Subject: Steel sheet placing cell for moulded phone frames

We fit out injection moulding shops. One customer moulds phone frames round a thin steel sheet, which operators still lay into the hot mould by hand. We need an automatic steel sheet placing cell: a loading stand, the robot's tool, the moving mould half with its cores, and a belt conveyor for finished frames. We expect about 20 cells a year, in the middle price range. Each needs two interchangeable tools, one of them a spare.

The sheets are magnetic stainless steel, 104 x 56 x 0.3 mm. The frames are 110 x 58 x 4 mm, draw straight off and leave at about 80 °C with the sprue attached. The two cavities lie 190 mm apart in an upright mould, which runs 70 K above the room and opens 250 mm. Each sheet must end up within 0.4 mm of its place, lengthwise and crosswise. The press may wait for only one robot visit per shot.

The mould plate must be 330 x 440 x 66 mm, with 28 mm guide bores on 268 x 376 mm, for 3.5 mm ejector pins. The robot has three straight axes, no turning axis, and carries 3 kg. Its face takes one M10 bolt and two 4 mm dowels, 28 mm apart. If the air fails, a level tool must not drop.

One person loads the sheets standing, at 1,000 to 1,200 mm, from a stand no larger than 650 x 500 mm on the floor. The start control must meet ISO 13851. The conveyor may take 1,500 x 500 mm. Its belt must set anywhere from 750 to 850 mm high, carry 100 N and run at 5 m/min. One person must be able to roll both units away for a mould change.

We supply air at 0.5 MPa, vacuum, cooling water, 24 V, the controller, emergency stop and light curtain.

**Design reasoning**

**Sheets lie down, the mould stands up**

The operator lays sheets flat, the mould holds them upright, and the frames must lie flat again on the belt. The robot cannot turn anything. Upright nests would solve only the first half, because the frames still have to be laid down. So the tool gets its own quarter turn.

One visit per shot means that the same tool takes the frames out and puts the sheets in. I could mount the two jobs on opposite faces of the plate and turn the tool over in the mould. But the plate's far end lies 322 mm from the wrist pivot, and the mould opens only 250. Both jobs therefore face the same way. Two insert heads sit 190 apart, and two take-out heads sit at the same pitch, shifted 75 along the tool. The robot picks the frames 75 above the docking position, draws back, drops 75 and docks with the sheets.

With the plate's back 100 from the parting face, the pilots stand 58 forward of that back. They clear the 28 mm blocks by 14. Behind the plate the take-out cylinders reach 60 and their leads 8 more, so the tool needs 168 of the 250 with the arm upright above it. The program draws the second tool with its wrist unswung, so there the arm lies behind the plate instead.

**The wrist**

Only two angles are needed, so a cylinder and a crank do the work of a servo. The tool with its load is about 1.8 kg, centred 160 from the pivot: 1.8 x 9.81 x 0.16 = 2.8 N m. A 20 bore gives 157 N on a lever of 18, also 2.8 N m, which leaves nothing for the robot's lift. I take a 30 bore: 353 N x 18 mm = 6.4 N m, which allows about 1.2 g of extra acceleration. Upright, the rod pulls 314 N on 14.4 mm, or 4.5 N m. Against it stand the two heads, 4.6 N x (65 + 255) mm = 1.5 N m, and about 0.5 N m of weight.

Locked M4 stop screws set both angles and land 1 mm before the piston bottoms. A pilot-operated check valve traps the air that holds the tool level.

**Finding the seat in a warm mould**

The robot does not place the sheet; four posts do. One round pilot of 4.92 enters a 5 mm bush and a diamond pilot enters another, 174 away. The other two posts only land on their shoulders. The warm mould grows by 174 x 12e-6 x 70 = 0.15 over that pitch, and the diamond allows 0.2. The same posts dock on the shuttle, so nest and core are found in the same way. The working pilots are 42CrMo4, hardened and ground.

The core's seat leaves the sheet 0.3 a side and has a 0.5 lead-in, so it catches an error of 0.8. I estimate that sheet, nest, docking and heat use 0.45 of that. Two magnets hold the sheet in the upright core.

Each insert head is pushed by a 12 bore cylinder with 10 stroke. The nest needs 0.7 of travel and the core 8.7. A rigid rod would put its full 56 N on a 0.3 sheet, so the rod pushes through a spring. With 0.7 wire on an 11.1 mean diameter and six coils, its rate is 0.3 N/mm. It is preloaded by 14 mm, so the sheet sees 0.3 x 15.3 = 4.6 N in the core and 0.3 x 23.3 = 7 N in the nest, where the head's own weight adds about 2 N.

Each take-out head is a twin-rod cylinder of 30 stroke with two suction cups. A small gripper rides with it and holds the sprue.

**The mould half**

The plate is C45, milled to your size. The cores are 42CrMo4, let 5 mm into it, with 3.5 H7 holes for the pins. The side blocks are screwed fast, since the frame has no undercut. One 11 mm water way runs beside each core. It lies 36 from the core's middle, so it cools one long side more than the other.

**The loading stand**

The frame is 30 x 30 x 2 square tube, welded, with two 6 mm aluminium strips on top. Profile rails would want a machined base, which a welded frame with laser-cut strips is not. Supported round shafts with open ball blocks tolerate it. The shuttle moves 100, which cuts the reach from the console's front edge to the middle of the far nest from 449 to 349. A 20 bore cylinder pushes it out with 157 N, and a shock absorber stops it at each end. Flat cylinders bring a bar to within 0.1 of each end of the sheet. One dowel in each nest passes through a hole in the sheet, so it seats only one way round.

The stand rests on levelling feet. Its castors hang 6 mm clear of the floor until the feet are wound up.

**The belt**

Two 40 mm rollers stand 1,273 apart with a 300 mm belt, which leaves 95 either side of a frame. The motor gives 3.5 N m at the roller: 3.5 / 0.020 = 175 N of pull. The load and the upper strand need about 110 N x 0.3 = 33 N. At 290 degrees a second the belt runs 6.1 m/min. The rollers taper by 0.3 a side over their last 75 mm, which keeps the belt centred without edge guides.

Belt tension is set by the idler axle. At 0.2% stretch each strand pulls 240 N, and the 12 mm axle tilts about 9 arc minutes in its bearings. Deep-groove bearings take 10 at most, so I stop there.

Each leg holds a sliding post, clamped by two M5 screws. At 1.5 kN each and a friction of 0.2 they grip with 600 N, against about 75 N of load.

**Making it at 20 a year**

No tooling pays at this number. Plates and blocks are milled from 6061 or steel, pins, posts and button shrouds are turned, flat parts are laser cut, and legs, braces and rails are sawn from stock profile. The one awkward shape, the drive cover, is printed in PA12. Cylinders, guide rails, bearings, valves, gear motor and suction cups are bought.

**Hoses, assembly and service**

An eight-core tube and one sensor cable leave a keyed coupling on the wrist and bend beside the pivot, so the swing asks for no extra length. A distributor under the plate splits each air line to both halves of the tool. On the stand, hoses run under the top rails, and a hanging loop follows the shuttle.

The stand is welded and coated first, then takes strips, rails, shuttle and console. The conveyor grows from legs to deck to belt. Each tool is built on its plate and then doweled and screwed to its wrist. Tool and wrist are swapped as one, at the robot's M10 bolt and the keyed coupling. The wrist's stop screws are set last, level at the nests and square to the mould.

**Against the email**

- Sheet within 0.4 mm: not shown yet. The nominal play is 0.3 cold and 0.35 while the core is warm and the sheet still cold. That leaves 0.05 a side for the size tolerances of seat and sheet together; the seat's has to be set, and we need yours for the stamped sheet.
- One robot visit: met, one entry takes two frames out and lays two sheets in.
- Mould opening of 250: met, 168 at the entry position and 168 + 60 = 228 when the tool draws back to leave.
- Mould plate and robot face: met, 330 x 440 x 66 with 28 bores on 268 x 376, and a hole for the M10 bolt with two 4 mm dowel holes 28 apart.
- Robot load of 3 kg: to be tested; I estimate 2.4 kg with wrist, sheets and frames.
- Interchangeable tools: to be tested. The nests are trimmed to one tool, and the spare must be proved on them.
- Level tool holds without air: to be tested.
- Loading height: met, sheets at 1,102.
- Stand on the floor: met, 581 x 436 over console and feet.
- ISO 13851: to be tested. The buttons are 280 apart between centres, which leaves 280 - 18.6 = 261 between the caps; the standard asks for 260 there, and 260 between centres would leave only 241. At less than 550 apart one arm could still press both with hand and elbow, so each button sits in a shroud whose rim stands 14 above the cap. The mouth is chamfered and narrows to 32 at 1 below the rim. An elbow taken as a ball of 20 radius sinks 20 - √(20² - 16²) = 8 below that edge and stops 14 - 1 - 8 = 5 short of the cap. That has to be tried with real elbows before release. The buttons also need a two-hand relay of type IIIC, which isn't in the model; please confirm that your controller has one.
- Conveyor size: met, 1,322 long and about 412 wide with the castors turned out.
- Belt height: met, 705 to 905.
- Load and speed: met by calculation, 175 N against 33 N, and up to 6.1 m/min, which the motor's driver turns down to your 5.
- Frames at 80 °C: met, the belt's face is rated for 100 °C.
- Rolled by one person: to be tested; I estimate 27 kg for the stand and 30 kg for the conveyor.
- Price: not costed; bought parts and machining have to be priced for 20 a year before release.

Three weak spots remain. The docked robot may lean on the tool with only about 15 N before the wrist leaves its stops: 2.5 N m spare over 0.16 m. Whether your robot can keep its push below that must be settled first; if it can't, the wrist needs a larger cylinder. The shuttle's 100 mm does not take the operator's hands out of the tool's reach, so your light curtain remains the guard. Before release, how far it must stand from the tool has to be worked out from the time that robot and wrist take to stop, and this may cost floor in front of the stand. Loading and pressing the start buttons both break its beams, so it must be bridged then, but only while the robot is locked away from the stand, and nobody may be able to stand unseen behind it. The model holds neither the light curtain's distance nor its bridging yet. And the one-sided cooling of the cores needs a moulding trial.

design.py (build123d, millimetres) builds the pieces and their assembly, and ends with product, the parts list, where each made piece names the folder of its shop programs. Its other words: bodies: what moves as one, the first standing still; joins: how the copies of a body hold; joints: a tree, each at 0 in the pose drawn; stops: copies that meet at the end of a range; loops: pins that close a linkage; couples: gears, screws, belts and cables; springs: their two ends; cables: drawn only; order: each copy with the way it comes from, and how far; show: about six seconds of the product at work; stands: false if it is held, hung or bolted down; mounted: what a wall, door or bench holds; part_of: the larger machine; carries: the load of its use; yearly: how many are made in a year; spec: the ratings, loads, sizes and flows of such a product; drives: what moves each axis; tools: tool points with their payload; tolerances: datums, sizes and fits that matter, by piece. Part 1 of 4:

FILE: design.py
"""Steel sheet placing cell: loading stand, two robot tools on flip wrists, mould half and belt conveyor."""

import math
from collections import defaultdict
from functools import cache
from itertools import accumulate

from build123d import *


UP, DOWN = (0, 0, 1), (0, 0, -1)
PX, NX, PY, NY = (1, 0, 0), (-1, 0, 0), (0, 1, 0), (0, -1, 0)
BOTH = (-1, 1)

# ISO metric threads: pitch, clearance hole, counterbore; heads as diameter, height, key
PITCH = {2: 0.4, 2.5: 0.45, 3: 0.5, 4: 0.7, 5: 0.8, 6: 1, 8: 1.25, 10: 1.5, 12: 1.75, 14: 2, 16: 2}
CLEAR = {2: 2.4, 2.5: 2.9, 3: 3.4, 4: 4.5, 5: 5.5, 6: 6.6, 8: 9, 12: 13.5}
SINK = {2.5: 5, 3: 6.5, 4: 8, 5: 10, 6: 11}
HEADS = {
    "ISO4762": {2: (3.8, 2, 1.5), 2.5: (4.5, 2.5, 2), 3: (5.5, 3, 2.5), 4: (7, 4, 3), 5: (8.5, 5, 4), 6: (10, 6, 5)},
    "ISO7380": {3: (5.7, 1.65, 2), 4: (7.6, 2.2, 2.5), 5: (9.5, 2.75, 3)},
    "ISO10642": {3: (6.72, 1.86, 2), 4: (8.96, 2.48, 2.5), 5: (11.2, 3.1, 3)},
}
WELD_NUTS = {8: (14, 6.5), 12: (19, 10)}  # DIN 929, across flats and height
LEAD_IN = 0.4

# ---- Stand
STAND_L, STAND_W, STAND_H = 500, 406, 960
TUBE, TUBE_WALL, TUBE_R, VENT = 30, 2, 2, 3
FRAME_Z, MID_RING_Z = 80, 420
FRAME_TOP = FRAME_Z + STAND_H
LEG_X, LEG_Y = (STAND_L - TUBE) / 2, (STAND_W - TUBE) / 2
LONG_RAIL, CROSS_RAIL = STAND_L - 2 * TUBE, STAND_W - 2 * TUBE
FOOT_PLATE = (148, 74, 6)
CASTOR_AT, CASTOR_HOLES, CASTOR_H = (99, 34), (54, 30), 68  # from the leg's axis
STRIP_W, STRIP_T = 88, 6
STRIP_TOP = FRAME_TOP + STRIP_T
STRIP_SIDE_X, STRIP_END_Y = (-140, -80, 37, 212), 147
STRIP_SCREWS = [(x, LEG_Y) for x in STRIP_SIDE_X] + [(s * LEG_X, STRIP_END_Y) for s in BOTH]
RIVET_NUT_D, RIVET_NUT_L = 7, 12
CONSOLE_D, CONSOLE_Z, CONSOLE_BACK, CONSOLE_FRONT, CONSOLE_T = 66, 990, 57, 40, 1.5
CONSOLE_SLOPE = math.degrees(math.atan2(CONSOLE_BACK - CONSOLE_FRONT, CONSOLE_D))
LID_W, LID_SCREWS, BUTTON_PITCH, BUTTON_HOLE = 68, (8, 60), 280, 22.3  # 261 between the caps; ISO 13851 asks for 260
BUTTON_SHROUD = (32, 38, 25, 2)  # mouth, outside, height and floor
TRAY_WALLS = (CONSOLE_BACK - 1, CONSOLE_FRONT - 0.5)
RIB_T, RIB_SCREWS, RIB_THREAD = 8, (14, 52), 8
RIB_Y = (-(STAND_W - RIB_T) / 2, 0, (STAND_W - RIB_T) / 2)
CONSOLE_SCREWS = [(y, FRAME_TOP - TUBE / 2 - CONSOLE_Z + 7) for y in (-160, -30, 30, 160)]
GROMMETS = [(y, 12) for y in (-112, 112)]
VALVES, VALVE_HOLES, VALVE_L = [(22, 52), (44, 52)], 56, 66
VALVE_PORTS, COLLET_L = [(0, 13.5, 4), (3.8, 5, 3), (-3.8, 5, 3)], 4  # x, z and tube of supply and both outlets
BRANCH_Z, BRANCH_PITCH, BRANCH_L = 21, 9, 14
TERMINALS_AT, TERMINAL_HOLES, SOCKET_AT, INLET_AT = (33, -55), 60, (33, -170), (33, 170)

# ---- Shuttle, on SBR10 rails and SBR10UU blocks
RAIL_Y, RAIL_L, RAIL_H, RAIL_HOLES, RAIL_SCREW_X = 130, 440, 18, 22, (-170, 0, 170)
BLOCK_H, BLOCK_X, BLOCK_HOLES = 15, 74, (20, 25)
SHUTTLE = (282, 350, 8)
SHUTTLE_X, SHUTTLE_Z = -38, STRIP_TOP + RAIL_H + BLOCK_H
SHUTTLE_TOP = SHUTTLE_Z + SHUTTLE[2]
SHUTTLE_RANGE = (0, 100)  # from the pick-up stop to the loading stop, as far as their brackets allow
HAND_HOLE, HAND_HOLE_Y, CENTRE_WINDOW, JIG_HOLES = (36, 74), 111, (68, 92), (228, 266)
DOCK_PITCH, PILOT_D, BUSH_D, BUSH_HEAD = (74, 174), 5, 8, 1
DOG_X, DOG_T, DOG_H, DOG_HOLES, STOP_Y = -103, 10, 25, 12, 163  # the rail blocks pass 2 clear of the stop brackets
STOP_X, STOP_SIZE, STOP_AXIS, STOP_SCREWS = (-212, -15), (36, 26, 28), 17, (16, 16)
STOP_FOOT_T, ABSORBER_D, ABSORBER_L, ABSORBER_CAP = 6.5, 12, 88, 15
CYLINDER_X, CYLINDER_L, CYLINDER_H, FOOT_REACH, FOOT_HOLES = -220, 230, 20, 15, 32
CYLINDER_Z = FRAME_TOP + CYLINDER_H
BEARER_X = CYLINDER_X + CYLINDER_L + FOOT_REACH
TAB_T, TAB_W, TAB_HOLES, JOINT_L = 6, 22, 12, 22
TAB_SCREW_Z = SHUTTLE_Z + SHUTTLE[2] / 2 - CYLINDER_Z
PISTON_X, PISTON_L = CYLINDER_L - 31 - SHUTTLE_RANGE[1], 12  # the stops end the stroke before the piston does
REED_X, PORT_X, PORT_FLAT = [PISTON_X + x for x in SHUTTLE_RANGE], (10, CYLINDER_L - 10), 11
ELBOW_Z, ELBOW_L = (8, 19), 16  # hose and pilot connections of the valves that screw into a cylinder
UNDER_MANIFOLD_Y, SHUTTLE_CLIP_AT, RAIL_CLIPS_X, CONSOLE_CLIPS_Y = 60, (116, 58), (-60, 60, 160), (-40, 85)
MANIFOLD, MANIFOLD_HOLES, MANIFOLD_OUTLETS, MANIFOLD_GALLERY = (46, 16, 8), 39, (6, 14), 4.5

# ---- Nests, from the shuttle's top face
NEST_PITCH = 190
SHEET, SPRUE_AT = (56, 104, 0.3), (-8, -9)  # the sprue, 4 across and 24 high, stands in a window of sheet and frame
NEST_W, NEST_L, NEST_LEDGE, NEST_BASE_T, SEAT_Z, FENCE_Z = 78, 148, 140, 10, 15, 19
NEST_SCREWS, NEST_DOWELS, SEAT_SCREWS, SEAT_L = (66, 108), [(-20, -38), (20, 38)], [(20, -38), (-20, 38)], 100
# A side. The sheet is held to 0.1; the core's seat and its lead-in catch 0.8, of which sheet, nest, docking and a mould 70 K warmer use 0.45
NEST_PLAY, CORE_PLAY, SEAT_LEAD = 0.1, 0.3, 0.5
FENCE_X = SHEET[0] / 2 + NEST_PLAY
SENSOR_Y, DOWEL, DOWEL_Z, KEY_L = 30, (5.01, 20), -6, 24  # the dowels are m6; the longer one stands 3 proud and keys the sheet
PUSHER, PUSHER_PITCH, PUSHER_Y, PUSHER_HOLES, PUSHER_STROKE = (14, 38, 9), 44, 62, (9, 4), 5
LOCATOR = (56, 4, 8)
HOSE_HOLES_Y = (87, 104)

# ---- Tool, from the middle of its plate's top face
TOOL_Z, TOOL_T = 1139, 6
TOOL_OUTLINE = [(-162, 28), (-140, 28), (-140, 42), (-114, 42), (-114, 54), (-62, 54), (-62, 66), (-48, 66), (-48, 97), (-26, 97), (-26, 66),
                (26, 66), (26, 97), (48, 97), (48, 66), (62, 66), (62, 54), (114, 54), (114, 42), (134, 42), (134, 30), (184, 30)]
TOOL_WINDOWS = [[(-56, -4), (-14, -4), (-14, 46), (44, 46), (44, 56), (-56, 56)],
                [(-56, -56), (52, -56), (52, -24), (74, -24), (74, 31), (12, 31), (12, -32), (-56, -32)],
                [(-80, -4), (-68, -4), (-68, 31), (-80, 31)], [(-134, -20), (-116, -20), (-116, 20), (-134, 20)], [(116, -20), (132, -20), (132, 20), (116, 20)]]
POST_D, POST_L, PILOT_L = 7, TOOL_Z - TOOL_T - SHUTTLE_TOP - BUSH_HEAD, 7
PILOT, REST_PILOT, DIAMOND = PILOT_D - 0.08, 4.2, (1, 3.4)  # land and waist of the diamond, which gives the pitch 0.2
POST_SPIGOT, POST_STUD, POST_FLATS = (5, 4), 10.5, (6, (36, 42))
INSERT_STROKE, INSERT_BODY, INSERT_HOLES = 10, (22, 24), 15.5
INSERT_TIP, INSERT_PORTS = -4, [(6, 7), (6, 18)]
HEAD_SPRING = {"wire": 0.7, "outer": 11.8, "active_coils": 6, "free_length": 34}
SPRING_WASHER, SHOULDER, SHOULDER_HEAD = (3.2, 13, 1), (4, 12), (7, 3)
SOCKET_D, SOCKET_BORE, SOCKET_GUIDE, SOCKET_FLANGE, SOCKET_ROOF = 10, 7.5, 4.4, (12, 1.5), 1.5
GUIDE_Y, GUIDE_D, GUIDE_L, GUIDE_SEAT, BUSHING_HOLES = 42, 6, 47, 5.97, 20
PUSH_PLATE, PUSH_PLATE_Z = (64, 114, 5), -30
PUSH_PLATE_TOP, SPRING_TOP = PUSH_PLATE_Z + PUSH_PLATE[2], INSERT_TIP - SPRING_WASHER[2]
HEAD_FLOAT = SHOULDER[1] - SOCKET_ROOF
SOCKET_H = SPRING_TOP - HEAD_FLOAT - PUSH_PLATE_Z
HOLDER, HOLDER_BOSS, HOLDER_SCREWS = (60, 116, 6), (54, 100, 4), (48, 92)
CUPS, VACUUM_PORT = (36, 52), (0, 15)
TAKE_OUT = [(11, 0), (-161, 180)]  # heel of each angle, and its turn
ANGLE_FOOT, ANGLE_H, ANGLE_W, ANGLE_T, ANGLE_R = 19, 60, 42, 3, 5
ANGLE_SCREWS = [(-12, -15), (-12, 15)]
TWIN, TWIN_Z, TWIN_STROKE = (14, 36, 52), 8, 30  # fully out, the cups stand 6 ahead of the posts
TWIN_X = ANGLE_T + TWIN[0] / 2
TWIN_SCREWS = [(-13.5, 38), (13.5, 38), (0, 24), (0, 50)]
TWIN_PORTS, TWIN_SWITCH_X = [(-3, 10), (-3, 42)], 2
CUP_PLATE = [(3, -36), (-11, -36), (-11, -51), (19, -51), (19, 3), (33, 3), (33, 28), (3, 28)]
CUP_PLATE_T, CUP_PLATE_Z, CUP_PLATE_HOLES = 4, -3, 24
STEMS, STEM_TOP = [(25, 14), (-3, -43)], 26
MOULDING, MOULDING_X, MOULDING_Z = (58, 110, 4), (NEST_PITCH - TAKE_OUT[0][0] + TAKE_OUT[1][0]) / 2, -38
# A gripper lies under each cup plate and rides with it; its jaws stand round the sprue when the cups lie on the frame
GRIPPER, GRIPPER_Z, JAW_STROKE, JAW_L, JAW_GRIP = (16, 23, 38), -19, 3, 14, 10
GRIPPER_AT = (MOULDING_X + SPRUE_AT[0], SPRUE_AT[1] + JAW_GRIP, GRIPPER_Z)
GRIPPER_BRACKET, GRIPPER_BRACKET_Y, GRIPPER_BRACKET_X, GRIPPER_HOLES = (9, 3.5), 23.5, (17, 27), 16
SENSOR_BOX, SENSOR_BOX_HOLES, SENSOR_BOX_AT, SENSOR_SOCKETS = (46, 12, 8), 39, (-74, -25), [5 * k - 12.5 for k in range(6)]
DISTRIBUTOR, DISTRIBUTOR_X, DISTRIBUTOR_Y, DISTRIBUTOR_SCREWS = (12, 10), -35, (-30, 47), (-25, -10)
GALLERIES, GALLERY_Z = [6 * k for k in range(8)], -12
BARB_D, BARB_BORE, BARB_L, PORT_THREAD = 1.5, 0.9, 7, 3.5  # for tube 2 x 1.2
SWITCH_D, SWITCH_L, SWITCH_SUNK = 4, 18, 1.4  # in the usual 4 mm C-slot
TWIN_CAP, TWIN_PISTON = 8, 5
TWIN_SWITCH_Z = TWIN_CAP + (TWIN_PISTON + TWIN_STROKE - SWITCH_L) / 2  # at mid-stroke, where it senses the pistons at both ends

# ---- Wrist, from its pivot
WRIST_AT, WRIST_SWING, PIVOT_FACE = (160, 5, 25), 90, 8
CRANK, CLEVIS_Z, WRIST_STROKE = (18, -15), 114, 35  # the swing takes 33 of the stroke: at both ends the stop screws land 1 before the piston
WRIST_BORE, BARREL_D, BARREL_Z = 30, 32, (-80, -14)
WRIST_PISTON, WRIST_PORTS, WRIST_PORT_FLAT = (-69, -59), (-75, -19.5), 15  # from the tail pin
WRIST_SWITCHES, WRIST_SWITCH_TURN = [sum(WRIST_PISTON) / 2 + travel for travel in (0, CRANK[0] - CRANK[1])], 20
PIVOT_D, PIN_D, PIVOT_BUSH, EYE_BUSH = 8, 6, (8.02, 10.03, 10), (6.01, 8.03, 10)
FLIP_X, FLIP_W, FLIP_T, FLIP_H, LUG_R, LUG_Y, RIB_SPAN = (-21, 24), 64, 4, 37, 9, (20.3, 27), (5.2, 9.5)
FLIP_BED, DOWEL_SLIP = -9, 5.03  # between the lugs the sole is as high as the ribs
FLIP_SCREWS, FLIP_DOWELS = [(x, s * y) for x, y in ((-13, 20), (4, 14)) for s in BOTH], [(-4.5, s * 15) for s in BOTH]
LEVEL_STOPS, UPRIGHT_STOPS = [(-13, s * 14) for s in BOTH], [(20, s * 15.5) for s in BOTH]  # where their pads lie on the flip plate
STOP_PAD, STOP_PAD_SHANK, STOP_SCREW_L, HEEL_X = (6, 1), (3, 4), 20, -16.5
CHANNEL, CHANNEL_X, CHANNEL_Z = (46, 20, 3), -8, (10, 150)
WEB_X, CHANNEL_ROOM = CHANNEL_X + CHANNEL[2], 39.6
PIVOT_SCREWS = [(y, z) for y in (-6, 6) for z in (16, 25)]
CLEVIS_SCREWS = [(y, CLEVIS_Z + z) for y in (-6, 6) for z in (-7, 7)]
HEAD_SCREWS, HEAD_LEG_SCREWS, HEAD_LEG = [(y, 143) for y in (-14, 14)], [(y, 132) for y in (-14, 14)], (5, 9)
FLANGE_HOLES = [(5, z) for z in (47.5, 86.5)]
COUPLING, COUPLING_AT, COUPLING_EAR = (18, 24, 30), (5, CHANNEL[0] / 2, 67), 8
TRUNKS = [(-3, 18, 8), (5, 18, 4)]  # x, y and size of the multi-core tube and the sensor cable under the coupling
COUPLING_PORTS = [(18, -10, 4), (18, 4, 4), (18, 11, 4), (8, -8, 2), (8, 8, 2)]  # y, z and size of three hoses and two leads on its front
TIE_Y, SHEATH_END = 61, -4
CLEVIS_W, CLEVIS_L, CLEVIS_GAP, CLEVIS_BACK, HEAD_BLOCK_H = 34, 24, 20.4, 7, 14
PIVOT_BLOCK_H = 30
WRIST_PLATE_X, WRIST_PLATE_Y, WRIST_PLATE_T = (-5, 26), (-47, 49), 6
WRIST_PLATE_SCREWS = [(x, y) for x in (3, 17) for y in (-6, 6)]
WRIST_TOP = CHANNEL_Z[1] + WRIST_PLATE_T
EYE_L = 15

# ---- Mould half, from the middle of its parting face: x across, y up, z out of the face
MOULD_AT, MOULD = (185, 736, 1302), (330, 440, 66)
TOOL_STANDOFF = 100
GUIDE_BORES, RETURN_PINS, SUPPORT_X, CORNER_RELIEF = (268, 376), (280, 234), 121, (118, 174)
CORE, CORE_SINK, CORE_SCREWS = (118, 62, 29), 5, (100, 44)
CORE_SEAT, MAGNET, MAGNET_POCKET, MAGNETS = CORE[2] - 1, (8, 3), 8.1, [(-32, -6), (28, 6)]  # they hold the sheet in the upright mould
EJECTORS = [(-50, -8), (-50, 4), (-40, -14), (-38, 6), (-36, 22), (-28, -24), (-24, 2), (-20, 20), (-10, -10), (-4, 14), (0, -24), (8, 23),
            (20, 8), (22, -24), (28, -4), (28, 20), (36, 9), (38, -15), (44, 0), (50, -9), (50, 8)]
SPRUE_PULLER, EJECTOR_HOLE, CLAMP_HOLES = (-SPRUE_AT[1], SPRUE_AT[0]), 5.5, (184, 96)
EJECTOR_D = 3.5  # H7 in the cores, for DIN 1530 pins: the fit holds back the melt
GUIDE_BORE, BASE_BOLTS, EYE_BOLT = 28, (206, 366), (0, -50)
WATER_WAYS, WATER_RECESS = [(-59, -32), (59, -32)], (24, 8)
WATER_D, WATER_THREAD = 11, (14, 1.5, 12)  # for M14 x 1.5 mould nipples
CENTRE_INSERT, CENTRE_SCREWS = (42, 22, 6), [(-12, 3), (12, 3)]
PILLAR, PILLAR_H, PILLAR_PITCH, PILLAR_HOLES = 35, 28, (180, 312), 17
DOCK_BLOCK_H, DOCK_FACE = 21, 17
DRILL_BUSH, BLOCK_DOWEL, BLOCK_DOWEL_DEPTH = (11, 2.5, 8), (8.01, 16), 10  # DIN 172 A 5 x 8: head, its height, length; the dowel is m6
STOP_BLOCK, STOP_BLOCKS, STOP_BLOCK_HOLES = (34, 22, 28), [(-89, 207), (89, 207), (0, 188)], 18
GUARD_H, GUARD_L, GUARD_W, GUARD_HOLES = 26, 52, (32, 52), 36
LONG_SLIDE, SHORT_SLIDE, SLIDE_H, SLIDE_NOSE = (116, 48), (62, 52), 27, 28
GIB, GIB_X, GIB_HOLES = (18, 62, 14), 102, 42
PARTING_LOCK_AT, LOCK_POCKET, LOCK_DEPTH, LOCK_RELIEF, NAME_PLATE, STRAP_SEAT = (-152, 160), (36, 56), 34, (9, 9), (-115, -48), (20, 40, 2)

# ---- Conveyor, from the floor under the middle between its legs
CONVEYOR_AT = (406, 465, 0)
LEG_PITCH = (662, 328)
TAIL_X, HEAD_X, ROLLER_Z = -684, 589, 782.5
ROLLER_D, ROLLER_BORE, ROLLER_L, BELT_W, BELT_T = 40, 35, 302, 300, 2
SIDE_RAIL, SIDE_SLOT_Z = (22.5, 45), 11
SIDE_Y = LEG_PITCH[1] / 2
SIDE_IN, SIDE_OUT = SIDE_Y - SIDE_RAIL[0] / 2, SIDE_Y + SIDE_RAIL[0] / 2
DECK_Z = ROLLER_Z - SIDE_RAIL[1] / 2
HEAD_BLOCK_L, TAIL_BLOCK = 24, (-26, 44)
SIDE_X = (TAIL_X + TAIL_BLOCK[1], HEAD_X - HEAD_BLOCK_L)
LEG, LEG_BORE, LEG_Z, LEG_PORTS = 40, 20.6, (59, 535), 29
LEG_THREAD, PROFILE_THREAD = 14, 16
LEG_L = LEG_Z[1] - LEG_Z[0]
CASTOR_PLATE, CASTOR_STEM = (46, 66, 5), 11
POST, POST_STOP_T, HEIGHT_RANGE = 20, 5, (-100, 100)
POST_Z = LEG_Z[0] + WELD_NUTS[8][1] - HEIGHT_RANGE[0] + POST_STOP_T
STOP_SCREW_Z, CLAMP_Z, CLAMP_SINK = POST_Z + HEIGHT_RANGE[1] + 3, (490, 515), 5
POST_SLOT = (6.4, 1.8, 11, 6, 5.6)
BRACE, LONG_BRACE_Z, CROSS_BRACE_Z = 35, 148, (180, 420)
BED_T, BED_X, BEARER, BED_BEARERS_X, BED_SCREW_Y = 3, (-650, 555), (20, 12), (-580, -50, 440), (-120, 0, 120)
STUD_D, STUD_L, STUD_GRUB, STUD_SLOT, STUD_PLAY = 8, 10, 5, (1.5, 1.5), 0.8
BEARING, BEARING_SEAT, JOURNAL_SEAT, SPACER = (12, 24, 6), 23.99, 12.01, (12.1, 15.5, 1.5)  # 6901, on seats at the middle of M7 and m5
FLOATING_SEAT = 24.02  # the head roller's outer rings stand still and slide in G7 seats, 0.4 clear of each shoulder
PLUG_L, AXLE_FLATS, AXLE_END, TAKE_UP = 15, 10, 169, 8
AXLE_SHOULDER, HUB_BORE, JOURNAL_FLAT, ROLLER_WALL = SIDE_IN - 0.25, 20, 17, 3
CROWN, CROWN_L = 0.3, 75  # a side; each roller falls off toward both ends, which keeps the belt in the middle
DRIVE_CENTRES, DRIVE_ANGLE, PULLEY_D, PULLEY_Y, PULLEY_W = 95, 36, 27.5, 177, 18  # HTD 5M, 18 teeth, belt 280-5M
MOTOR_X = HEAD_X - DRIVE_CENTRES * math.cos(math.radians(DRIVE_ANGLE))
MOTOR_Z = ROLLER_Z - DRIVE_CENTRES * math.sin(math.radians(DRIVE_ANGLE))
MOTOR_HOLES, BRACKET_T, BRACKET_HOLES = 49.5, 12, 32  # 60 frame: four M4 on a circle of 70
COVER_R, COVER_Y, COVER_WALL, COVER_EARS = 22.5, (176, 198), 2, [(-10, 26), (12, -25)]
EYE_X, SUPPLY_X = 544, 400


# ======== Features that many pieces share

def span(width, middle=0):
    return middle - width / 2, middle + width / 2


def corners(width, length):
    return [(i * width / 2, j * length / 2) for i in BOTH for j in BOTH]


def on_z(points, z):
    return [(x, y, z) for x, y in points]


def on_x(points, x):
    return [(x, y, z) for y, z in points]


def on_y(points, y):
    return [(x, y, z) for x, z in points]


def facing(point, way):
    return Plane(origin=point, z_dir=way).location


STANDING = (Align.CENTER, Align.CENTER, Align.MIN)


def block(x, y, z, mode=Mode.ADD):
    with Locations((sum(x) / 2, sum(y) / 2, sum(z) / 2)):
        Box(abs(x[1] - x[0]), abs(y[1] - y[0]), abs(z[1] - z[0]), mode=mode)


def bosses(points, way, d, length, mode=Mode.ADD):
    with Locations(*[facing(p, way) for p in points]):
        Cylinder(d / 2, length, align=STANDING, mode=mode)


def holes(points, way, d, depth):
    bosses(points, way, d, depth, Mode.SUBTRACT)


def countersinks(points, way, d, mouth):
    with Locations(*[facing(p, way) for p in points]):
        Cone(mouth / 2, d / 2, (mouth - d) / 2, align=STANDING, mode=Mode.SUBTRACT)


def tap_drill(m):
    return round(m - PITCH[m] + 0.001, 1)


def blind_threads(points, way, m, depth):
    holes(points, way, m, depth)
    holes(points, way, tap_drill(m), depth + 2 * PITCH[m])


def counterbores(points, way, m, depth, sunk=None):
    holes(points, way, CLEAR[m], depth)
    holes(points, way, SINK[m], sunk or m)


def sunk_holes(points, way, m, depth):
    holes(points, way, CLEAR[m], depth)
    countersinks(points, way, CLEAR[m], HEADS["ISO10642"][m][0])


def seats(points, way, d, depth):
    holes(points, way, d, depth)
    countersinks(points, way, d, d + 2 * LEAD_IN)


def outline(points, radius=0):
    area = sum(a[0] * b[1] - b[0] * a[1] for a, b in zip(points, [*points[1:], points[0]]))
    with BuildSketch() as sketch:
        Polygon(*(points if area > 0 else points[::-1]), align=None)
        if radius:
            fillet(sketch.vertices(), radius)
    return sketch.sketch


def rounded(width, length, radius, places=((0, 0),)):
    with BuildSketch() as sketch:
        with Locations(*places):
            RectangleRounded(width, length, radius)
    return sketch.sketch


def layer(sketch, z, mode=Mode.ADD):
    """An x-y sketch, from one height to another."""
    extrude(Plane.XY.offset(z[0]) * sketch, z[1] - z[0], dir=UP, mode=mode)


def across(sketch, y, mode=Mode.ADD):
    """An x-z sketch, from one y to another."""
    extrude(Plane.XZ.offset(-y[0]) * sketch, y[1] - y[0], dir=PY, mode=mode)


def along(sketch, x, mode=Mode.ADD):
    """A y-z sketch, from one x to another."""
    extrude(Plane.YZ.offset(x[0]) * sketch, x[1] - x[0], dir=PX, mode=mode)


def turned(profile, mode=Mode.ADD):
    """A profile of (diameter, z), about z."""
    revolve(Plane.XZ * outline([(d / 2, z) for d, z in profile]), Axis.Z, mode=mode)


def hexagon(flats):
    with BuildSketch() as sketch:
        RegularPolygon(flats / 2, 6, major_radius=False)
    return sketch.sketch


# ======== Standard parts

@cache
def make_screw(standard, m, length):
    with BuildPart() as screw:
        if standard == "ISO4026":
            turned([(0, 0), (m, 0), (m, 0.1 * m - length), (0.8 * m, -length), (0, -length)])
            top, key = 0, m / 2
        else:
            d, h, key = HEADS[standard][m]
            head = {"ISO4762": [(m, 0), (d, 0), (d, 0.9 * h), (0.9 * d, h), (0, h)],
                    "ISO7380": [(m, 0), (d, 0), (d, 0.2 * h), (0.8 * d, 0.65 * h), (0.45 * d, h), (0, h)],
                    "ISO10642": [(m, -h), (d, 0), (0, 0)]}[standard]
            turned([(0, -length), (m, -length), *head])
            top = head[-1][1]
        layer(hexagon(key), (top - 0.45 * m, top), Mode.SUBTRACT)
    return screw.part


@cache
def make_nut(m, flats, height):
    with BuildPart() as nut:
        layer(hexagon(flats), (0, height))
        holes([(0, 0, 0)], UP, m, height)
    return nut.part


@cache
def make_ring(bore, d, height):
    with BuildPart() as ring:
        turned([(bore, 0), (d, 0), (d, height), (bore, height)])
    return ring.part


@cache
def make_dowel(d, length):
    with BuildPart() as dowel:
        Cylinder(d / 2, length, align=STANDING)
        chamfer(dowel.edges().filter_by(GeomType.CIRCLE), LEAD_IN)
    return dowel.part


@cache
def make_e_clip(groove, d):
    with BuildPart() as clip:
        turned([(groove, 0), (d, 0), (d, 0.7), (groove, 0.7)])
        block((0, d), span(0.8 * groove), (0, 0.7), Mode.SUBTRACT)
    return clip.part


# ======== Stand

def tube_section():
    with BuildSketch() as section:
        RectangleRounded(TUBE, TUBE, TUBE_R)
        Rectangle(TUBE - 2 * TUBE_WALL, TUBE - 2 * TUBE_WALL, mode=Mode.SUBTRACT)
    return section.sketch


def frame_rail(length, top=(), side=()):
    """A tube along x with a vent below, and holes for rivet nuts in its top and in its -y side."""
    with BuildPart() as rail:
        along(tube_section(), span(length))
        holes([(0, 0, -TUBE / 2)], UP, VENT, TUBE_WALL)  # vent for welding
        if top:
            holes([(x, 0, TUBE / 2) for x in top], DOWN, RIVET_NUT_D, TUBE_WALL)
        if side:
            holes(on_y(side, -TUBE / 2), PY, RIVET_NUT_D, TUBE_WALL)
    return rail.part


def make_stand_leg():
    with BuildPart() as leg:
        layer(tube_section(), (0, STAND_H))
    return leg.part


def make_long_rail():
    return frame_rail(LONG_RAIL)


def make_cross_rail():
    return frame_rail(CROSS_RAIL)


def make_top_rail():
    return frame_rail(LONG_RAIL, STRIP_SIDE_X)


def make_far_rail():
    return frame_rail(CROSS_RAIL, span(2 * STRIP_END_Y) + span(FOOT_HOLES))


def make_middle_rail():
    return frame_rail(CROSS_RAIL, span(FOOT_HOLES))


def make_console_rail():
    return frame_rail(CROSS_RAIL, span(2 * STRIP_END_Y), [(y, CONSOLE_Z + z - FRAME_TOP + TUBE / 2) for y, z in CONSOLE_SCREWS])


def make_foot_plate():
    length, width, t = FOOT_PLATE
    with BuildPart() as plate:
        layer(rounded(length, width, 2, [((length - TUBE) / 2, (width - TUBE) / 2)]), (0, t))
        holes([(0, 0, 0)], UP, CLEAR[12], t)
        holes([(CASTOR_AT[0] + x, CASTOR_AT[1] + y, 0) for x, y in corners(*CASTOR_HOLES)], UP, 5, t)
    return plate.part


def make_rivet_nut():
    with BuildPart() as nut:
        turned([(5, 0), (RIVET_NUT_D, 0), (RIVET_NUT_D, -RIVET_NUT_L), (5, -RIVET_NUT_L)])
    return nut.part


def make_levelling_foot():
    with BuildPart() as foot:
        turned([(0, 0), (58, 0), (60, 1), (60, 8), (57, 9), (60, 10), (60, 13), (46, 26), (28, 29), (26, 32), (12, 33), (12, 100), (0, 100)])
    return foot.part


def castor_fork(height, wheel, width, trail, top):
    """Swivel head, fork and axle; the wheel trails toward +x."""
    axle = (trail, wheel / 2 - height)
    bosses([(0, 0, top)], DOWN, 36, 7)
    across(outline([(-17, top - 5), (17, top - 5), (axle[0] + 8, axle[1] - 7), (axle[0] - 12, axle[1] - 7), (-17, axle[1] + 6)], 3), span(width + 6))
    block((-14, 40), span(width + 1), (top - 7, -height), Mode.SUBTRACT)
    bosses([(axle[0], -width / 2 - 5, axle[1])], PY, 8, width + 10)


def make_stand_castor():
    with BuildPart() as castor:
        layer(rounded(66, 42, 4), (-3, 0))
        holes(on_z(corners(*CASTOR_HOLES), 0), DOWN, CLEAR[5], 3)
        castor_fork(CASTOR_H, 50, 20, 18, -3)
    return castor.part


def make_stand_wheel():
    with BuildPart() as wheel:
        turned([(8.2, -10), (46, -10), (50, -7), (50, 7), (46, 10), (8.2, 10)])
    return wheel.part


def top_strip(side, tapped):
    with BuildPart() as strip:
        block(span(STAND_L), (side * (STAND_W / 2 - STRIP_W), side * STAND_W / 2), (0, STRIP_T))
        sunk_holes([(x, side * y, STRIP_T) for x, y in STRIP_SCREWS], DOWN, 5, STRIP_T)
        holes([(x, y, 0) for x in RAIL_SCREW_X for y in span(RAIL_HOLES, side * RAIL_Y)] + on_z(tapped, 0), UP, 4, STRIP_T)
    return strip.part


def stop_screws():
    return [(x + s * STOP_SCREWS[0], y) for x, s in zip(STOP_X, BOTH) for y in span(STOP_SCREWS[1], STOP_Y)]


def make_front_strip():
    return top_strip(-1, [])


def make_rear_strip():
    return top_strip(1, stop_screws())


# ======== Console, from the lower edge of its back

def console_top(x):
    return CONSOLE_BACK - x * math.tan(math.radians(CONSOLE_SLOPE))


def make_console_tray():
    t = CONSOLE_T
    with BuildPart() as tray:
        across(rounded(CONSOLE_D, 200, 2 * t, [(CONSOLE_D / 2, 100)]), span(STAND_W))
        across(rounded(CONSOLE_D - 2 * t, 200, t, [(CONSOLE_D / 2, 100 + t)]), span(STAND_W), Mode.SUBTRACT)
        block((0, CONSOLE_D / 2), span(STAND_W), (TRAY_WALLS[0], 200), Mode.SUBTRACT)
        block((CONSOLE_D / 2, CONSOLE_D), span(STAND_W), (TRAY_WALLS[1], 200), Mode.SUBTRACT)
        for points, d in tray_back_holes():
            holes(on_x(points, 0), PX, d, t)
        for points, d in tray_floor_holes():
            holes(on_z(points, 0), UP, d, t)
    return tray.part


def tray_back_holes():
    return [(CONSOLE_SCREWS, CLEAR[5]), (GROMMETS, 10)]


def tray_floor_holes():
    return [([(x, y) for x in RIB_SCREWS for y in RIB_Y] + console_gear_screws(), CLEAR[3]), ([SOCKET_AT, INLET_AT], 12.3)]


def rib_threads():
    lid = Pos(0, 0, CONSOLE_BACK) * Rot(0, CONSOLE_SLOPE, 0)
    return [([(x, 0, CONSOLE_T) for x in RIB_SCREWS], UP), ([(lid * Pos(x, 0, 0)).position for x in LID_SCREWS], -Plane(lid).z_dir)]


def console_gear_screws():
    return [(x, y) for x, middle in VALVES for y in span(VALVE_HOLES, middle)] + [(TERMINALS_AT[0], y) for y in span(TERMINAL_HOLES, TERMINALS_AT[1])]


def console_rib(window):
    x0, x1, t = CONSOLE_T + 0.3, CONSOLE_D - CONSOLE_T - 0.3, CONSOLE_T
    with BuildPart() as rib:
        across(outline([(x0 + 2, t), (x1 - 2, t), (x1, t + 2), (x1, console_top(x1)), (x0, console_top(x0)), (x0, t + 2)]), span(RIB_T))
        for points, way in rib_threads():
            blind_threads(points, way, 3, RIB_THREAD)
        if window:
            holes([(CONSOLE_D / 2, -RIB_T / 2, 22)], PY, window, RIB_T)
    return rib.part


def make_console_end():
    return console_rib(0)


def make_console_rib():
    return console_rib(26)  # way for the wires


def make_console_lid():
    with BuildPart() as lid:
        layer(rounded(LID_W, STAND_W, 1, [(LID_W / 2, 0)]), (0, CONSOLE_T))
        holes([(x, y, 0) for x in LID_SCREWS for y in RIB_Y], UP, CLEAR[3], CONSOLE_T)
        holes([(LID_W / 2, y, 0) for y in span(BUTTON_PITCH)], UP, BUTTON_HOLE, CONSOLE_T)  # IEC 60947-5-1, D22
    return lid.part


def make_start_button():
    with BuildPart() as button:
        turned([(0, -26), (18, -26), (18, -14), (22, -14), (22, 0), (25, 0), (25, 6), (23, 7), (19, 7), (19, 3), (0, 3)])
    return button.part


def make_button_cap():
    with BuildPart() as cap:
        turned([(0, 3), (18.6, 3), (18.6, 8), (16, 9), (0, 9)])
    return cap.part


def make_button_shroud():
    """Its floor is clamped between button and lid; its rim stands 14 above the cap and keeps an elbow off."""
    mouth, d, height, floor = BUTTON_SHROUD
    with BuildPart() as shroud:
        turned([(BUTTON_HOLE, 0), (d, 0), (d, height - 1), (d - 2, height), (mouth + 2, height), (mouth, height - 1), (mouth, floor), (BUTTON_HOLE, floor)])
    return shroud.part


def solenoid_valve(coils):
    with BuildPart() as valve:
        block(span(15), span(VALVE_L), (0, 18))
        for s in coils:
            block(span(12), (s * VALVE_L / 2, s * 10), (18, 24))
        holes([(0, y, 0) for y in span(VALVE_HOLES)], UP, 3, 8)
        for x, z, tube in VALVE_PORTS:
            bosses([(x, VALVE_L / 2, z)], PY, tube + 4, COLLET_L)
            holes([(x, VALVE_L / 2, z)], PY, tube, COLLET_L)
    return valve.part


def make_shuttle_valve():
    return solenoid_valve(BOTH)


def make_solenoid_valve():
    return solenoid_valve([-1])


def make_branch_elbow():
    """From the console's underside; its stem is pushed into the air inlet."""
    outlets = [(x, 4, BRANCH_Z) for x in span(BRANCH_PITCH)]
    with BuildPart() as elbow:
        bosses([(0, 0, 0)], UP, 6, BRANCH_Z)
        across(rounded(BRANCH_PITCH + 9, 9, 4, [(0, BRANCH_Z)]), (-BRANCH_L, 5))
        holes([(0, 0, 0)], UP, 4, BRANCH_Z)
        holes([(-BRANCH_PITCH / 2, 0, BRANCH_Z)], PX, 3, BRANCH_PITCH)
        holes(outlets, NY, 4, BRANCH_L + 4)
    return elbow.part


def make_terminal_strip():
    with BuildPart() as strip:
        block(span(20), span(70), (0, 10))
        block(span(12), span(52), (10, 18))
        holes([(x, y, 18) for x in span(6) for y in range(-20, 21, 5)], DOWN, 2.6, 2)
        holes([(0, y, 0) for y in span(TERMINAL_HOLES)], UP, 3, 8)
    return strip.part


def make_console_socket():
    return bulkhead(0)


def make_air_inlet():
    return bulkhead(6)


def bulkhead(passage):
    """Its hexagon lies outside, and an M12 x 1 neck takes the nut."""
    with BuildPart() as fitting:
        layer(hexagon(16), (-4, 0))
        bosses([(0, 0, -13)], UP, 12, 23)
        holes([(0, 0, -13)], UP, 8, 7)
        if passage:
            holes([(0, 0, -13)], UP, passage, 23)
    return fitting.part


def make_grommet():
    with BuildPart() as grommet:
        turned([(8, -1.5), (13, -1.5), (13, 0), (10, 0), (10, CONSOLE_T), (12, CONSOLE_T), (11, CONSOLE_T + 1.5), (8, CONSOLE_T + 1.5)])
    return grommet.part


# ======== Shuttle

def make_guide_rail():
    with BuildPart() as rail:
        along(outline([(-16, 0), (16, 0), (16, 4), (6, 4), (2, 14), (-2, 14), (-6, 4), (-16, 4)]), span(RAIL_L))
        bosses([(-RAIL_L / 2, 0, RAIL_H)], PX, 10, RAIL_L)
        holes([(x, y, 0) for x in RAIL_SCREW_X for y in span(RAIL_HOLES)], UP, CLEAR[4], 4)
    return rail.part


def make_rail_block():
    with BuildPart() as carriage:
        block(span(32), span(36), (-9, BLOCK_H))
        holes([(-16, 0, 0)], PX, 10.04, 32)
        along(outline([(0, 0), (-7.5, -9), (7.5, -9)]), span(32), Mode.SUBTRACT)
        holes(on_z(corners(*BLOCK_HOLES), BLOCK_H), DOWN, 5, 11)
    return carriage.part


def half_turned(points):
    return [(s * x, s * y) for s in (1, -1) for x, y in points]


def in_nests(points):
    """One nest is the other turned half round."""
    return half_turned([(NEST_PITCH / 2 + x, y) for x, y in points])


def block_screws():
    return [(x + u, y + v) for x, y in corners(2 * BLOCK_X, 2 * RAIL_Y) for u, v in corners(*BLOCK_HOLES)]


def make_shuttle_plate():
    length, width, t = SHUTTLE
    with BuildPart() as plate:
        Box(length, width, t, align=STANDING)
        chamfer(plate.edges().filter_by(Axis.Z), 7)
        layer(rounded(*HAND_HOLE, 7, [(0, s * HAND_HOLE_Y) for s in BOTH]), (0, t), Mode.SUBTRACT)
        layer(rounded(*CENTRE_WINDOW, 7), (0, t), Mode.SUBTRACT)
        counterbores(on_z(block_screws(), t), DOWN, 5, t)
        counterbores([(DOG_X, y, t) for y in span(DOG_HOLES, STOP_Y)], DOWN, 4, t)
        holes(on_z(corners(*JIG_HOLES), t), DOWN, 20, 5)
        holes(on_z(corners(*JIG_HOLES), t), DOWN, 11, t)
        seats(on_z(corners(*DOCK_PITCH), t), DOWN, BUSH_D, t)
        seats(on_z(in_nests(NEST_DOWELS), t), DOWN, 5, t)
        holes(on_z(in_nests(corners(*NEST_SCREWS)), t), DOWN, 4, t)
        holes(on_z(in_nests([p for y in HOSE_HOLES_Y for p in corners(PUSHER_PITCH, 2 * y)]), t), DOWN, 4.5, t)
        holes(on_z(in_nests([(0, SENSOR_Y)]), t), DOWN, 21, t)  # room for a socket on the sensor's nut
        holes(on_z(corners(MANIFOLD_HOLES, 2 * UNDER_MANIFOLD_Y), t), DOWN, 3, t)
        blind_threads([(length / 2, y, t / 2) for y in span(TAB_HOLES)], NX, 4, 12)
    return plate.part


def make_docking_bush():
    d = BUSH_D + 0.03
    with BuildPart() as bush:
        turned([(PILOT_D, -7), (d - 0.6, -7), (d, -6.2), (d, 0), (10, 0), (10, BUSH_HEAD), (PILOT_D + 0.6, BUSH_HEAD), (PILOT_D, BUSH_HEAD - 0.3)])
    return bush.part


def make_stop_dog():
    with BuildPart() as dog:
        block(span(DOG_T), span(24), (-DOG_H, 0))
        blind_threads([(0, y, 0) for y in span(DOG_HOLES)], DOWN, 4, 10)
    return dog.part


def make_stop_bracket():
    length, width, height = STOP_SIZE
    with BuildPart() as bracket:
        across(outline([(0, 0), (length, 0), (length, STOP_FOOT_T), (8, STOP_FOOT_T), (8, height), (0, height)]), span(width))
        with BuildSketch():
            with Locations(*[(STOP_SCREWS[0] + 4, y) for y in span(STOP_SCREWS[1])]):
                SlotOverall(15, CLEAR[4])
        extrude(amount=STOP_FOOT_T, mode=Mode.SUBTRACT)
        holes([(0, 0, STOP_AXIS)], PX, ABSORBER_D, 8)  # M12 x 1
    return bracket.part


def make_shock_absorber():
    """Its cap, at z = 0, is pushed home on the stop collar at both ends."""
    with BuildPart() as absorber:
        turned([(0, 0), (10, 0), (10, -ABSORBER_CAP), (ABSORBER_D, -ABSORBER_CAP), (ABSORBER_D, -ABSORBER_L), (0, -ABSORBER_L)])
    return absorber.part


def make_shuttle_cylinder():
    """Along z, from the rear shoulder; both necks are M20 x 1.5."""
    end = CYLINDER_L
    with BuildPart() as barrel:
        turned([(0, -20), (14, -20), (14, -12), (20, -12), (20, 0), (24, 0), (24, 20), (22, 22), (24, 24), (24, end - 24), (22, end - 22), (24, end - 20), (24, end),
                (20, end), (20, end + 13), (8.1, end + 13), (8.1, end - 20), (20, end - 20), (20, end - 182), (0, end - 182)])
        for z in PORT_X:
            block((PORT_FLAT, 12), span(12), span(12, z), Mode.SUBTRACT)
            holes([(PORT_FLAT, 0, z)], NX, 5, 6)
    return barrel.part


def make_shuttle_rod():
    """Along z, from its tip."""
    piston = CYLINDER_X + PISTON_X + PISTON_L / 2 - (SHUTTLE_X + SHUTTLE[0] / 2 - JOINT_L + 8)
    with BuildPart() as rod:
        turned([(0, 0), (8, 0), (8, piston), (19.9, piston), (19.9, piston - PISTON_L), (0, piston - PISTON_L)])
    return rod.part


def make_speed_controller():
    with BuildPart() as throttle:  # meters the outflow
        turned([(0, -5), (5, -5), (5, 0), (9, 0), (9, 14), (4, 14), (4, 18), (7, 18), (7, 22), (0, 22)])
        bosses([(0, 0, ELBOW_Z[0])], PY, 8, ELBOW_L)
    return throttle.part


def make_cable_clip():
    with BuildPart() as clip:
        block(span(14), span(14), (-1.5, 0))
        block(span(6), span(13), (-8, 0))
        block(span(6), span(10), (-6.5, -1.5), Mode.SUBTRACT)
    return clip.part


def make_cylinder_foot():
    """From the cylinder's shoulder, on its axis; the foot points to +x."""
    with BuildPart() as foot:
        along(outline([(-23, -CYLINDER_H), (23, -CYLINDER_H), (14, 5), (-14, 5)]), (0, 3))
        bosses([(0, 0, 0)], PX, 30, 3)
        block((0, 22), span(46), (-CYLINDER_H, 3 - CYLINDER_H))
        holes([(0, 0, 0)], PX, 20.2, 3)
        holes([(FOOT_REACH, y, -CYLINDER_H) for y in span(FOOT_HOLES)], UP, 6, 3)
    return foot.part


def make_floating_joint():
    with BuildPart() as joint:
        turned([(0, 13), (8, 13), (8, 0), (20, 0), (20, -12), (0, -12)])
        layer(hexagon(13), (-JOINT_L, -12))
        holes([(0, 0, -JOINT_L)], UP, 8, 10)
    return joint.part


def make_drive_tab():
    """From the cylinder's axis."""
    with BuildPart() as tab:
        block((0, TAB_T), span(TAB_W), (-12, SHUTTLE_TOP - CYLINDER_Z))
        chamfer(tab.edges().filter_by(Axis.X).group_by(Axis.Z)[0], 4)
        holes([(0, 0, 0)], PX, CLEAR[8], TAB_T)
        holes([(0, y, TAB_SCREW_Z) for y in span(TAB_HOLES)], PX, CLEAR[4], TAB_T)
    return tab.part


def band_switch(barrel):
    with BuildPart() as switch:
        turned([(barrel, -4), (barrel + 2, -4), (barrel + 2, 4), (barrel, 4)])
        block(span(7), (barrel / 2 + 0.2, barrel / 2 + 5), span(22))
    return switch.part


def make_reed_switch():
    return band_switch(24)


def make_manifold():
    """One gallery, with a port for tube 3 in its end and its inner side, and four for tube 2 in its outer side."""
    length, width, height = MANIFOLD
    reach = MANIFOLD_OUTLETS[1] + 1.5
    with BuildPart() as manifold:
        Box(length, width, height, align=STANDING)
        holes([(x, 0, 0) for x in span(MANIFOLD_HOLES)], UP, CLEAR[3], height)
        holes([(length / 2, -MANIFOLD_GALLERY, height / 2)], NX, 3, length / 2 + reach)
        holes([(s * x, -width / 2, height / 2) for x in MANIFOLD_OUTLETS for s in BOTH], PY, 2, width / 2 - MANIFOLD_GALLERY)
        holes([(0, width / 2, height / 2)], NY, 3, width / 2)
        holes([(0, 0, height / 2)], NY, 2, MANIFOLD_GALLERY)
    return manifold.part


# ======== Nests

def pusher_screws():
    return [(x + u, y) for x, y in corners(PUSHER_PITCH, 2 * (PUSHER_Y + PUSHER_HOLES[1])) for u in span(PUSHER_HOLES[0])]


def make_nest_base():
    t = NEST_BASE_T
    with BuildPart() as base:
        Box(NEST_W, NEST_L, t, align=STANDING)
        chamfer(base.edges().filter_by(Axis.Z), 3)
        for s in BOTH:
            block(span(NEST_W), (s * NEST_LEDGE / 2, s * NEST_L / 2), (t / 2, t), Mode.SUBTRACT)
        counterbores(on_z(corners(*NEST_SCREWS), t), DOWN, 4, t, 5)
        seats(on_z(NEST_DOWELS, t), DOWN, 5, t)
        holes(on_z(SEAT_SCREWS, t), DOWN, 3, t)
        holes(on_z(pusher_screws(), t), DOWN, 2.5, t)
        holes([(0, SENSOR_Y, t)], DOWN, 8, t)  # M8 x 1 for the sheet sensor
    return base.part


def make_nest_block():
    """The sheet lies between its two fences, the fixed locators."""
    seat, top = SEAT_Z - NEST_BASE_T, FENCE_Z - NEST_BASE_T
    half = FENCE_X
    with BuildPart() as nest:
        Box(NEST_W, SEAT_L, top, align=STANDING)
        across(outline([(-half, seat), (half, seat), (half, top - 1), (half + 1, top), (-half - 1, top), (-half, top - 1)]), span(SEAT_L), Mode.SUBTRACT)
        sunk_holes(on_z(SEAT_SCREWS, seat), DOWN, 3, seat)
        seats(on_z(NEST_DOWELS, seat), DOWN, 5, seat)
        holes([(0, SENSOR_Y, seat)], DOWN, 11, seat)
    return nest.part


def make_locator_bar():
    length, t, height = LOCATOR
    with BuildPart() as bar:
        block(span(length), (0, t), span(height))
        holes([(x, 0, 0) for x in span(PUSHER_PITCH)], PY, 3, t)
    return bar.part


def make_locator_cylinder():
    """From its front face, on the rod's axis."""
    width, length, height = PUSHER
    with BuildPart() as body:
        block(span(width), (0, length), span(height))
        chamfer(body.edges().filter_by(Axis.Z).group_by(Axis.Y)[-1], 2)
        holes([(0, 0, 0)], PY, 3.06, 9)
        holes([(0, 9, 0)], PY, 6, 4 + PUSHER_STROKE)
        holes([(x, PUSHER_HOLES[1], -height / 2) for x in span(PUSHER_HOLES[0])], UP, CLEAR[2.5], height)
        holes([(0, length - 8, height / 2)], DOWN, 6, 1)
    return body.part


def make_locator_rod():
    tip = SHEET[1] / 2 + 0.5 - PUSHER_Y
    with BuildPart() as rod:
        bosses([(0, tip, 0)], PY, 3, 9 - tip)
        bosses([(0, 9, 0)], PY, 5.94, 4)
    return rod.part

def make_sheet_sensor():
    with BuildPart() as sensor:
        turned([(0, 0), (6.6, 0), (6.6, -1), (8, -1), (8, -20), (0, -20)])
    return sensor.part


def make_steel_sheet():
    with BuildPart() as sheet:
        layer(rounded(SHEET[0], SHEET[1], 4), (0, SHEET[2]))
        layer(rounded(14, 10, 2, [(-10, 42), (8, -42)]), (0, SHEET[2]), Mode.SUBTRACT)
        layer(rounded(16, 20, 2, [SPRUE_AT]), (0, SHEET[2]), Mode.SUBTRACT)
        holes(on_z(NEST_DOWELS[1:], 0), UP, 8, SHEET[2])  # over the nest's key
    return sheet.part


# ======== Tool

def in_take_outs(points):
    return [(heel + x * s, y * s) for heel, turn in TAKE_OUT for s in [-1 if turn else 1] for x, y in points]


def insert_screws():
    return [(s * INSERT_HOLES / 2, -s * INSERT_HOLES / 2) for s in BOTH]


def under_wrist(points):
    return [(WRIST_AT[0] + x, WRIST_AT[1] + y) for x, y in points]


def make_tool_plate():
    with BuildPart() as plate:
        layer(outline(TOOL_OUTLINE + [(x, -y) for x, y in TOOL_OUTLINE[::-1]], 5), (-TOOL_T, 0))
        for window in TOOL_WINDOWS:
            layer(outline(window, 4.5), (-TOOL_T, 0), Mode.SUBTRACT)
        seats(on_z(corners(*DOCK_PITCH), -TOOL_T), UP, POST_SPIGOT[0], TOOL_T)
        holes(on_z(corners(NEST_PITCH - HOLDER_SCREWS[0], HOLDER_SCREWS[1]), 0), DOWN, SINK[3], TOOL_T)  # way to the holders' screws
        sunk_holes([(DISTRIBUTOR_X, y, 0) for y in DISTRIBUTOR_SCREWS], DOWN, 3, TOOL_T)
        holes(on_z(in_nests([(0, 0)]), 0), DOWN, SPRING_WASHER[1] + 1, TOOL_T)
        seats(on_z(in_nests([(0, s * GUIDE_Y) for s in BOTH]), 0), DOWN, 12, TOOL_T)  # LMH6
        m3 = in_nests(insert_screws() + corners(BUSHING_HOLES, 2 * GUIDE_Y)) + in_take_outs(ANGLE_SCREWS)
        m3 += [(x, SENSOR_BOX_AT[1]) for x in span(SENSOR_BOX_HOLES, SENSOR_BOX_AT[0])]
        holes(on_z(m3, 0), DOWN, 3, TOOL_T)
        holes(on_z(under_wrist(FLIP_SCREWS), 0), DOWN, CLEAR[4], TOOL_T)
        seats(on_z(under_wrist(FLIP_DOWELS), 0), DOWN, 5, TOOL_T)
    return plate.part


def pilot_profile(d):
    return [(d - 1.6, -PILOT_L), (d, 3 - PILOT_L), (d, 0)]


def tool_post(pilot, diamond=False, stock=0):
    """From the shoulder that lands on the bush; stock is left on the pilot's diameter for grinding."""
    spigot, seat, end = POST_SPIGOT[0] - 0.02, POST_L + POST_SPIGOT[1], POST_L + POST_STUD
    land, waist = DIAMOND
    with BuildPart() as post:
        turned([(0, -PILOT_L), *pilot_profile(pilot + stock), (POST_D, 0), (POST_D, POST_L), (spigot, POST_L),
                (spigot, seat - LEAD_IN), (spigot - 2 * LEAD_IN, seat), (3, seat), (3, seat + 1.5), (4, seat + 1.5), (4, end - 0.5), (3, end), (0, end)])
        for z in (2, 5):
            turned([(POST_D - 1.6, z), (POST_D, z), (POST_D, z + 1.5), (POST_D - 1.6, z + 1.5)], Mode.SUBTRACT)
        for s in BOTH:
            block(span(POST_D), (s * POST_FLATS[0] / 2, s * POST_D), POST_FLATS[1], Mode.SUBTRACT)
            if diamond:
                flank = land - waist / 2
                layer(outline([(-pilot, s * flank), (0, s * waist / 2), (pilot, s * flank), (0, s * POST_D)]), (-PILOT_L, 0), Mode.SUBTRACT)
    return post.part


def make_docking_post():
    return tool_post(PILOT)


def make_diamond_post():
    """Its flats face the round post, and so does its relief."""
    return tool_post(PILOT, diamond=True)


def make_rest_post():
    """It only lands on its shoulder; the pilot stays clear of the bush."""
    return tool_post(REST_PILOT)


def insert_ports():
    return on_x(INSERT_PORTS, INSERT_BODY[0] / 2)


def make_insert_cylinder():
    side, height = INSERT_BODY
    with BuildPart() as body:
        Box(side, side, height, align=STANDING)
        chamfer(body.edges().filter_by(Axis.Z), 1)
        with PolarLocations(side / 2 - SWITCH_SUNK, 4):
            Cylinder(SWITCH_D / 2, height, align=STANDING, mode=Mode.SUBTRACT)
        holes([(0, 0, 0)], UP, 6.06, 5)
        holes([(0, 0, 5)], UP, 12, 5 + INSERT_STROKE)
        holes(insert_ports(), NX, 3, PORT_THREAD)
        holes(on_z(insert_screws(), height), DOWN, CLEAR[3], height)
        holes(on_z(insert_screws(), height), DOWN, 5.8, 4.5)
    return body.part


def make_insert_rod():
    tip, piston = INSERT_TIP, 5 + INSERT_STROKE
    with BuildPart() as rod:
        turned([(3, tip), (6, tip), (6, piston), (11.94, piston), (11.94, piston + 5), (0, piston + 5), (0, tip + 7), (3, tip + 7)])
    return rod.part


def make_shoulder_screw():
    """From the shoulder; the thread points to -z."""
    (d, length), (head, height) = SHOULDER, SHOULDER_HEAD
    with BuildPart() as screw:
        turned([(0, -6), (3, -6), (3, 0), (d, 0), (d, length), (head, length), (head, length + height), (0, length + height)])
        layer(hexagon(2), (length + 1, length + height), Mode.SUBTRACT)
    return screw.part


def make_rod_socket():
    """From the push plate's underside; the shoulder screw's head floats in it and draws the head back."""
    d, (flange, t), roof = SOCKET_D + 0.03, SOCKET_FLANGE, SOCKET_H - SOCKET_ROOF
    with BuildPart() as socket:
        turned([(SOCKET_BORE, 0), (flange, 0), (flange, t), (d, t), (d, PUSH_PLATE[2]), (d - 0.5, PUSH_PLATE[2] + 1), (d - 0.5, SOCKET_H - 0.5), (d - 1.5, SOCKET_H),
                (SOCKET_GUIDE, SOCKET_H), (SOCKET_GUIDE, roof), (SOCKET_BORE, roof)])
    return socket.part


def make_head_spring():
    return make_ring(HEAD_SPRING["outer"] - 2 * HEAD_SPRING["wire"], HEAD_SPRING["outer"], SPRING_TOP - PUSH_PLATE_TOP)


def make_ball_bushing():
    with BuildPart() as bushing:
        Cylinder(14, 5, align=STANDING)
        block(span(28), span(18), (0, 5), Mode.INTERSECT)
        bosses([(0, 0, 0)], DOWN, 11.98, 14)
        holes([(0, 0, 5)], DOWN, GUIDE_D + 0.03, 19)
        holes([(x, 0, 5) for x in span(BUSHING_HOLES)], DOWN, CLEAR[3], 5)
    return bushing.part


def make_guide_shaft():
    with BuildPart() as shaft:
        Cylinder(GUIDE_D / 2, GUIDE_L, align=STANDING)
        chamfer(shaft.edges().filter_by(GeomType.CIRCLE), LEAD_IN)
    return shaft.part


def make_push_plate():
    width, length, t = PUSH_PLATE
    with BuildPart() as plate:
        layer(rounded(width, length, 3), (0, t))
        with BuildSketch():  # vacuum groove, closed by the holder on flange sealant
            with Locations(*[(x, 0) for x in span(CUPS[0])]):
                SlotCenterToCenter(CUPS[1], 5, rotation=90)
            with Locations(VACUUM_PORT):
                Rectangle(CUPS[0], 5)
        extrude(amount=1.5, mode=Mode.SUBTRACT)
        holes(on_z(corners(*HOLDER_SCREWS), 0), UP, CLEAR[3], t)
        seats([(0, s * GUIDE_Y, t) for s in BOTH], DOWN, GUIDE_SEAT, t)
        holes([(0, 0, 0)], UP, SOCKET_D, t)
        holes([(0, 0, 0)], UP, SOCKET_FLANGE[0] + 0.5, SOCKET_FLANGE[1])
        holes(on_z([VACUUM_PORT], 0), UP, 3, t)
    return plate.part


def make_sheet_holder():
    width, length, t = HOLDER
    with BuildPart() as holder:
        layer(rounded(width, length, 3), (HOLDER_BOSS[2], t))
        layer(rounded(*HOLDER_BOSS[:2], 4), (0, HOLDER_BOSS[2]))
        holes(on_z(corners(*CUPS), 0), UP, 11, 2.5)
        holes(on_z(corners(*CUPS) + corners(*HOLDER_SCREWS), 0), UP, 3, t)
        holes(on_z([(0, 0)] + NEST_DOWELS, 0), UP, 8, t)  # room for the shoulder screw and the nest's key
    return holder.part


def make_sheet_cup():
    with BuildPart() as cup:
        turned([(1.2, 3.5), (3, 3.5), (3, 0), (6, 0), (6, -1.5), (8, -3.2), (6.8, -3.2), (1.2, -1.5)])
    return cup.part


def make_vacuum_elbow():
    with BuildPart() as elbow:
        bosses([(0, 0, 0)], DOWN, 3, 3)
        bosses([(0, 0, 0)], UP, 6, 5.5)
        bosses([(0, 0, 3)], PX, BARB_D, BARB_L)
        holes([(0, 0, -3)], UP, 1.2, 6.5)
        holes([(0, 0, 3)], PX, BARB_BORE, BARB_L)
    return elbow.part


def make_hose_barb():
    with BuildPart() as barb:
        turned([(0, -3), (3, -3), (3, 0), (BARB_D, 0), (BARB_D, BARB_L), (0, BARB_L)])
        layer(hexagon(4), (0, 3))
        holes([(0, 0, -3)], UP, BARB_BORE, BARB_L + 3)
    return barb.part


def gallery_outlets(side):
    return [(DISTRIBUTOR_X + side * DISTRIBUTOR[0] / 2, y, GALLERY_Z) for y in GALLERIES]


def gallery_inlets():
    return [(DISTRIBUTOR_X, y, -TOOL_T) for y in GALLERIES]
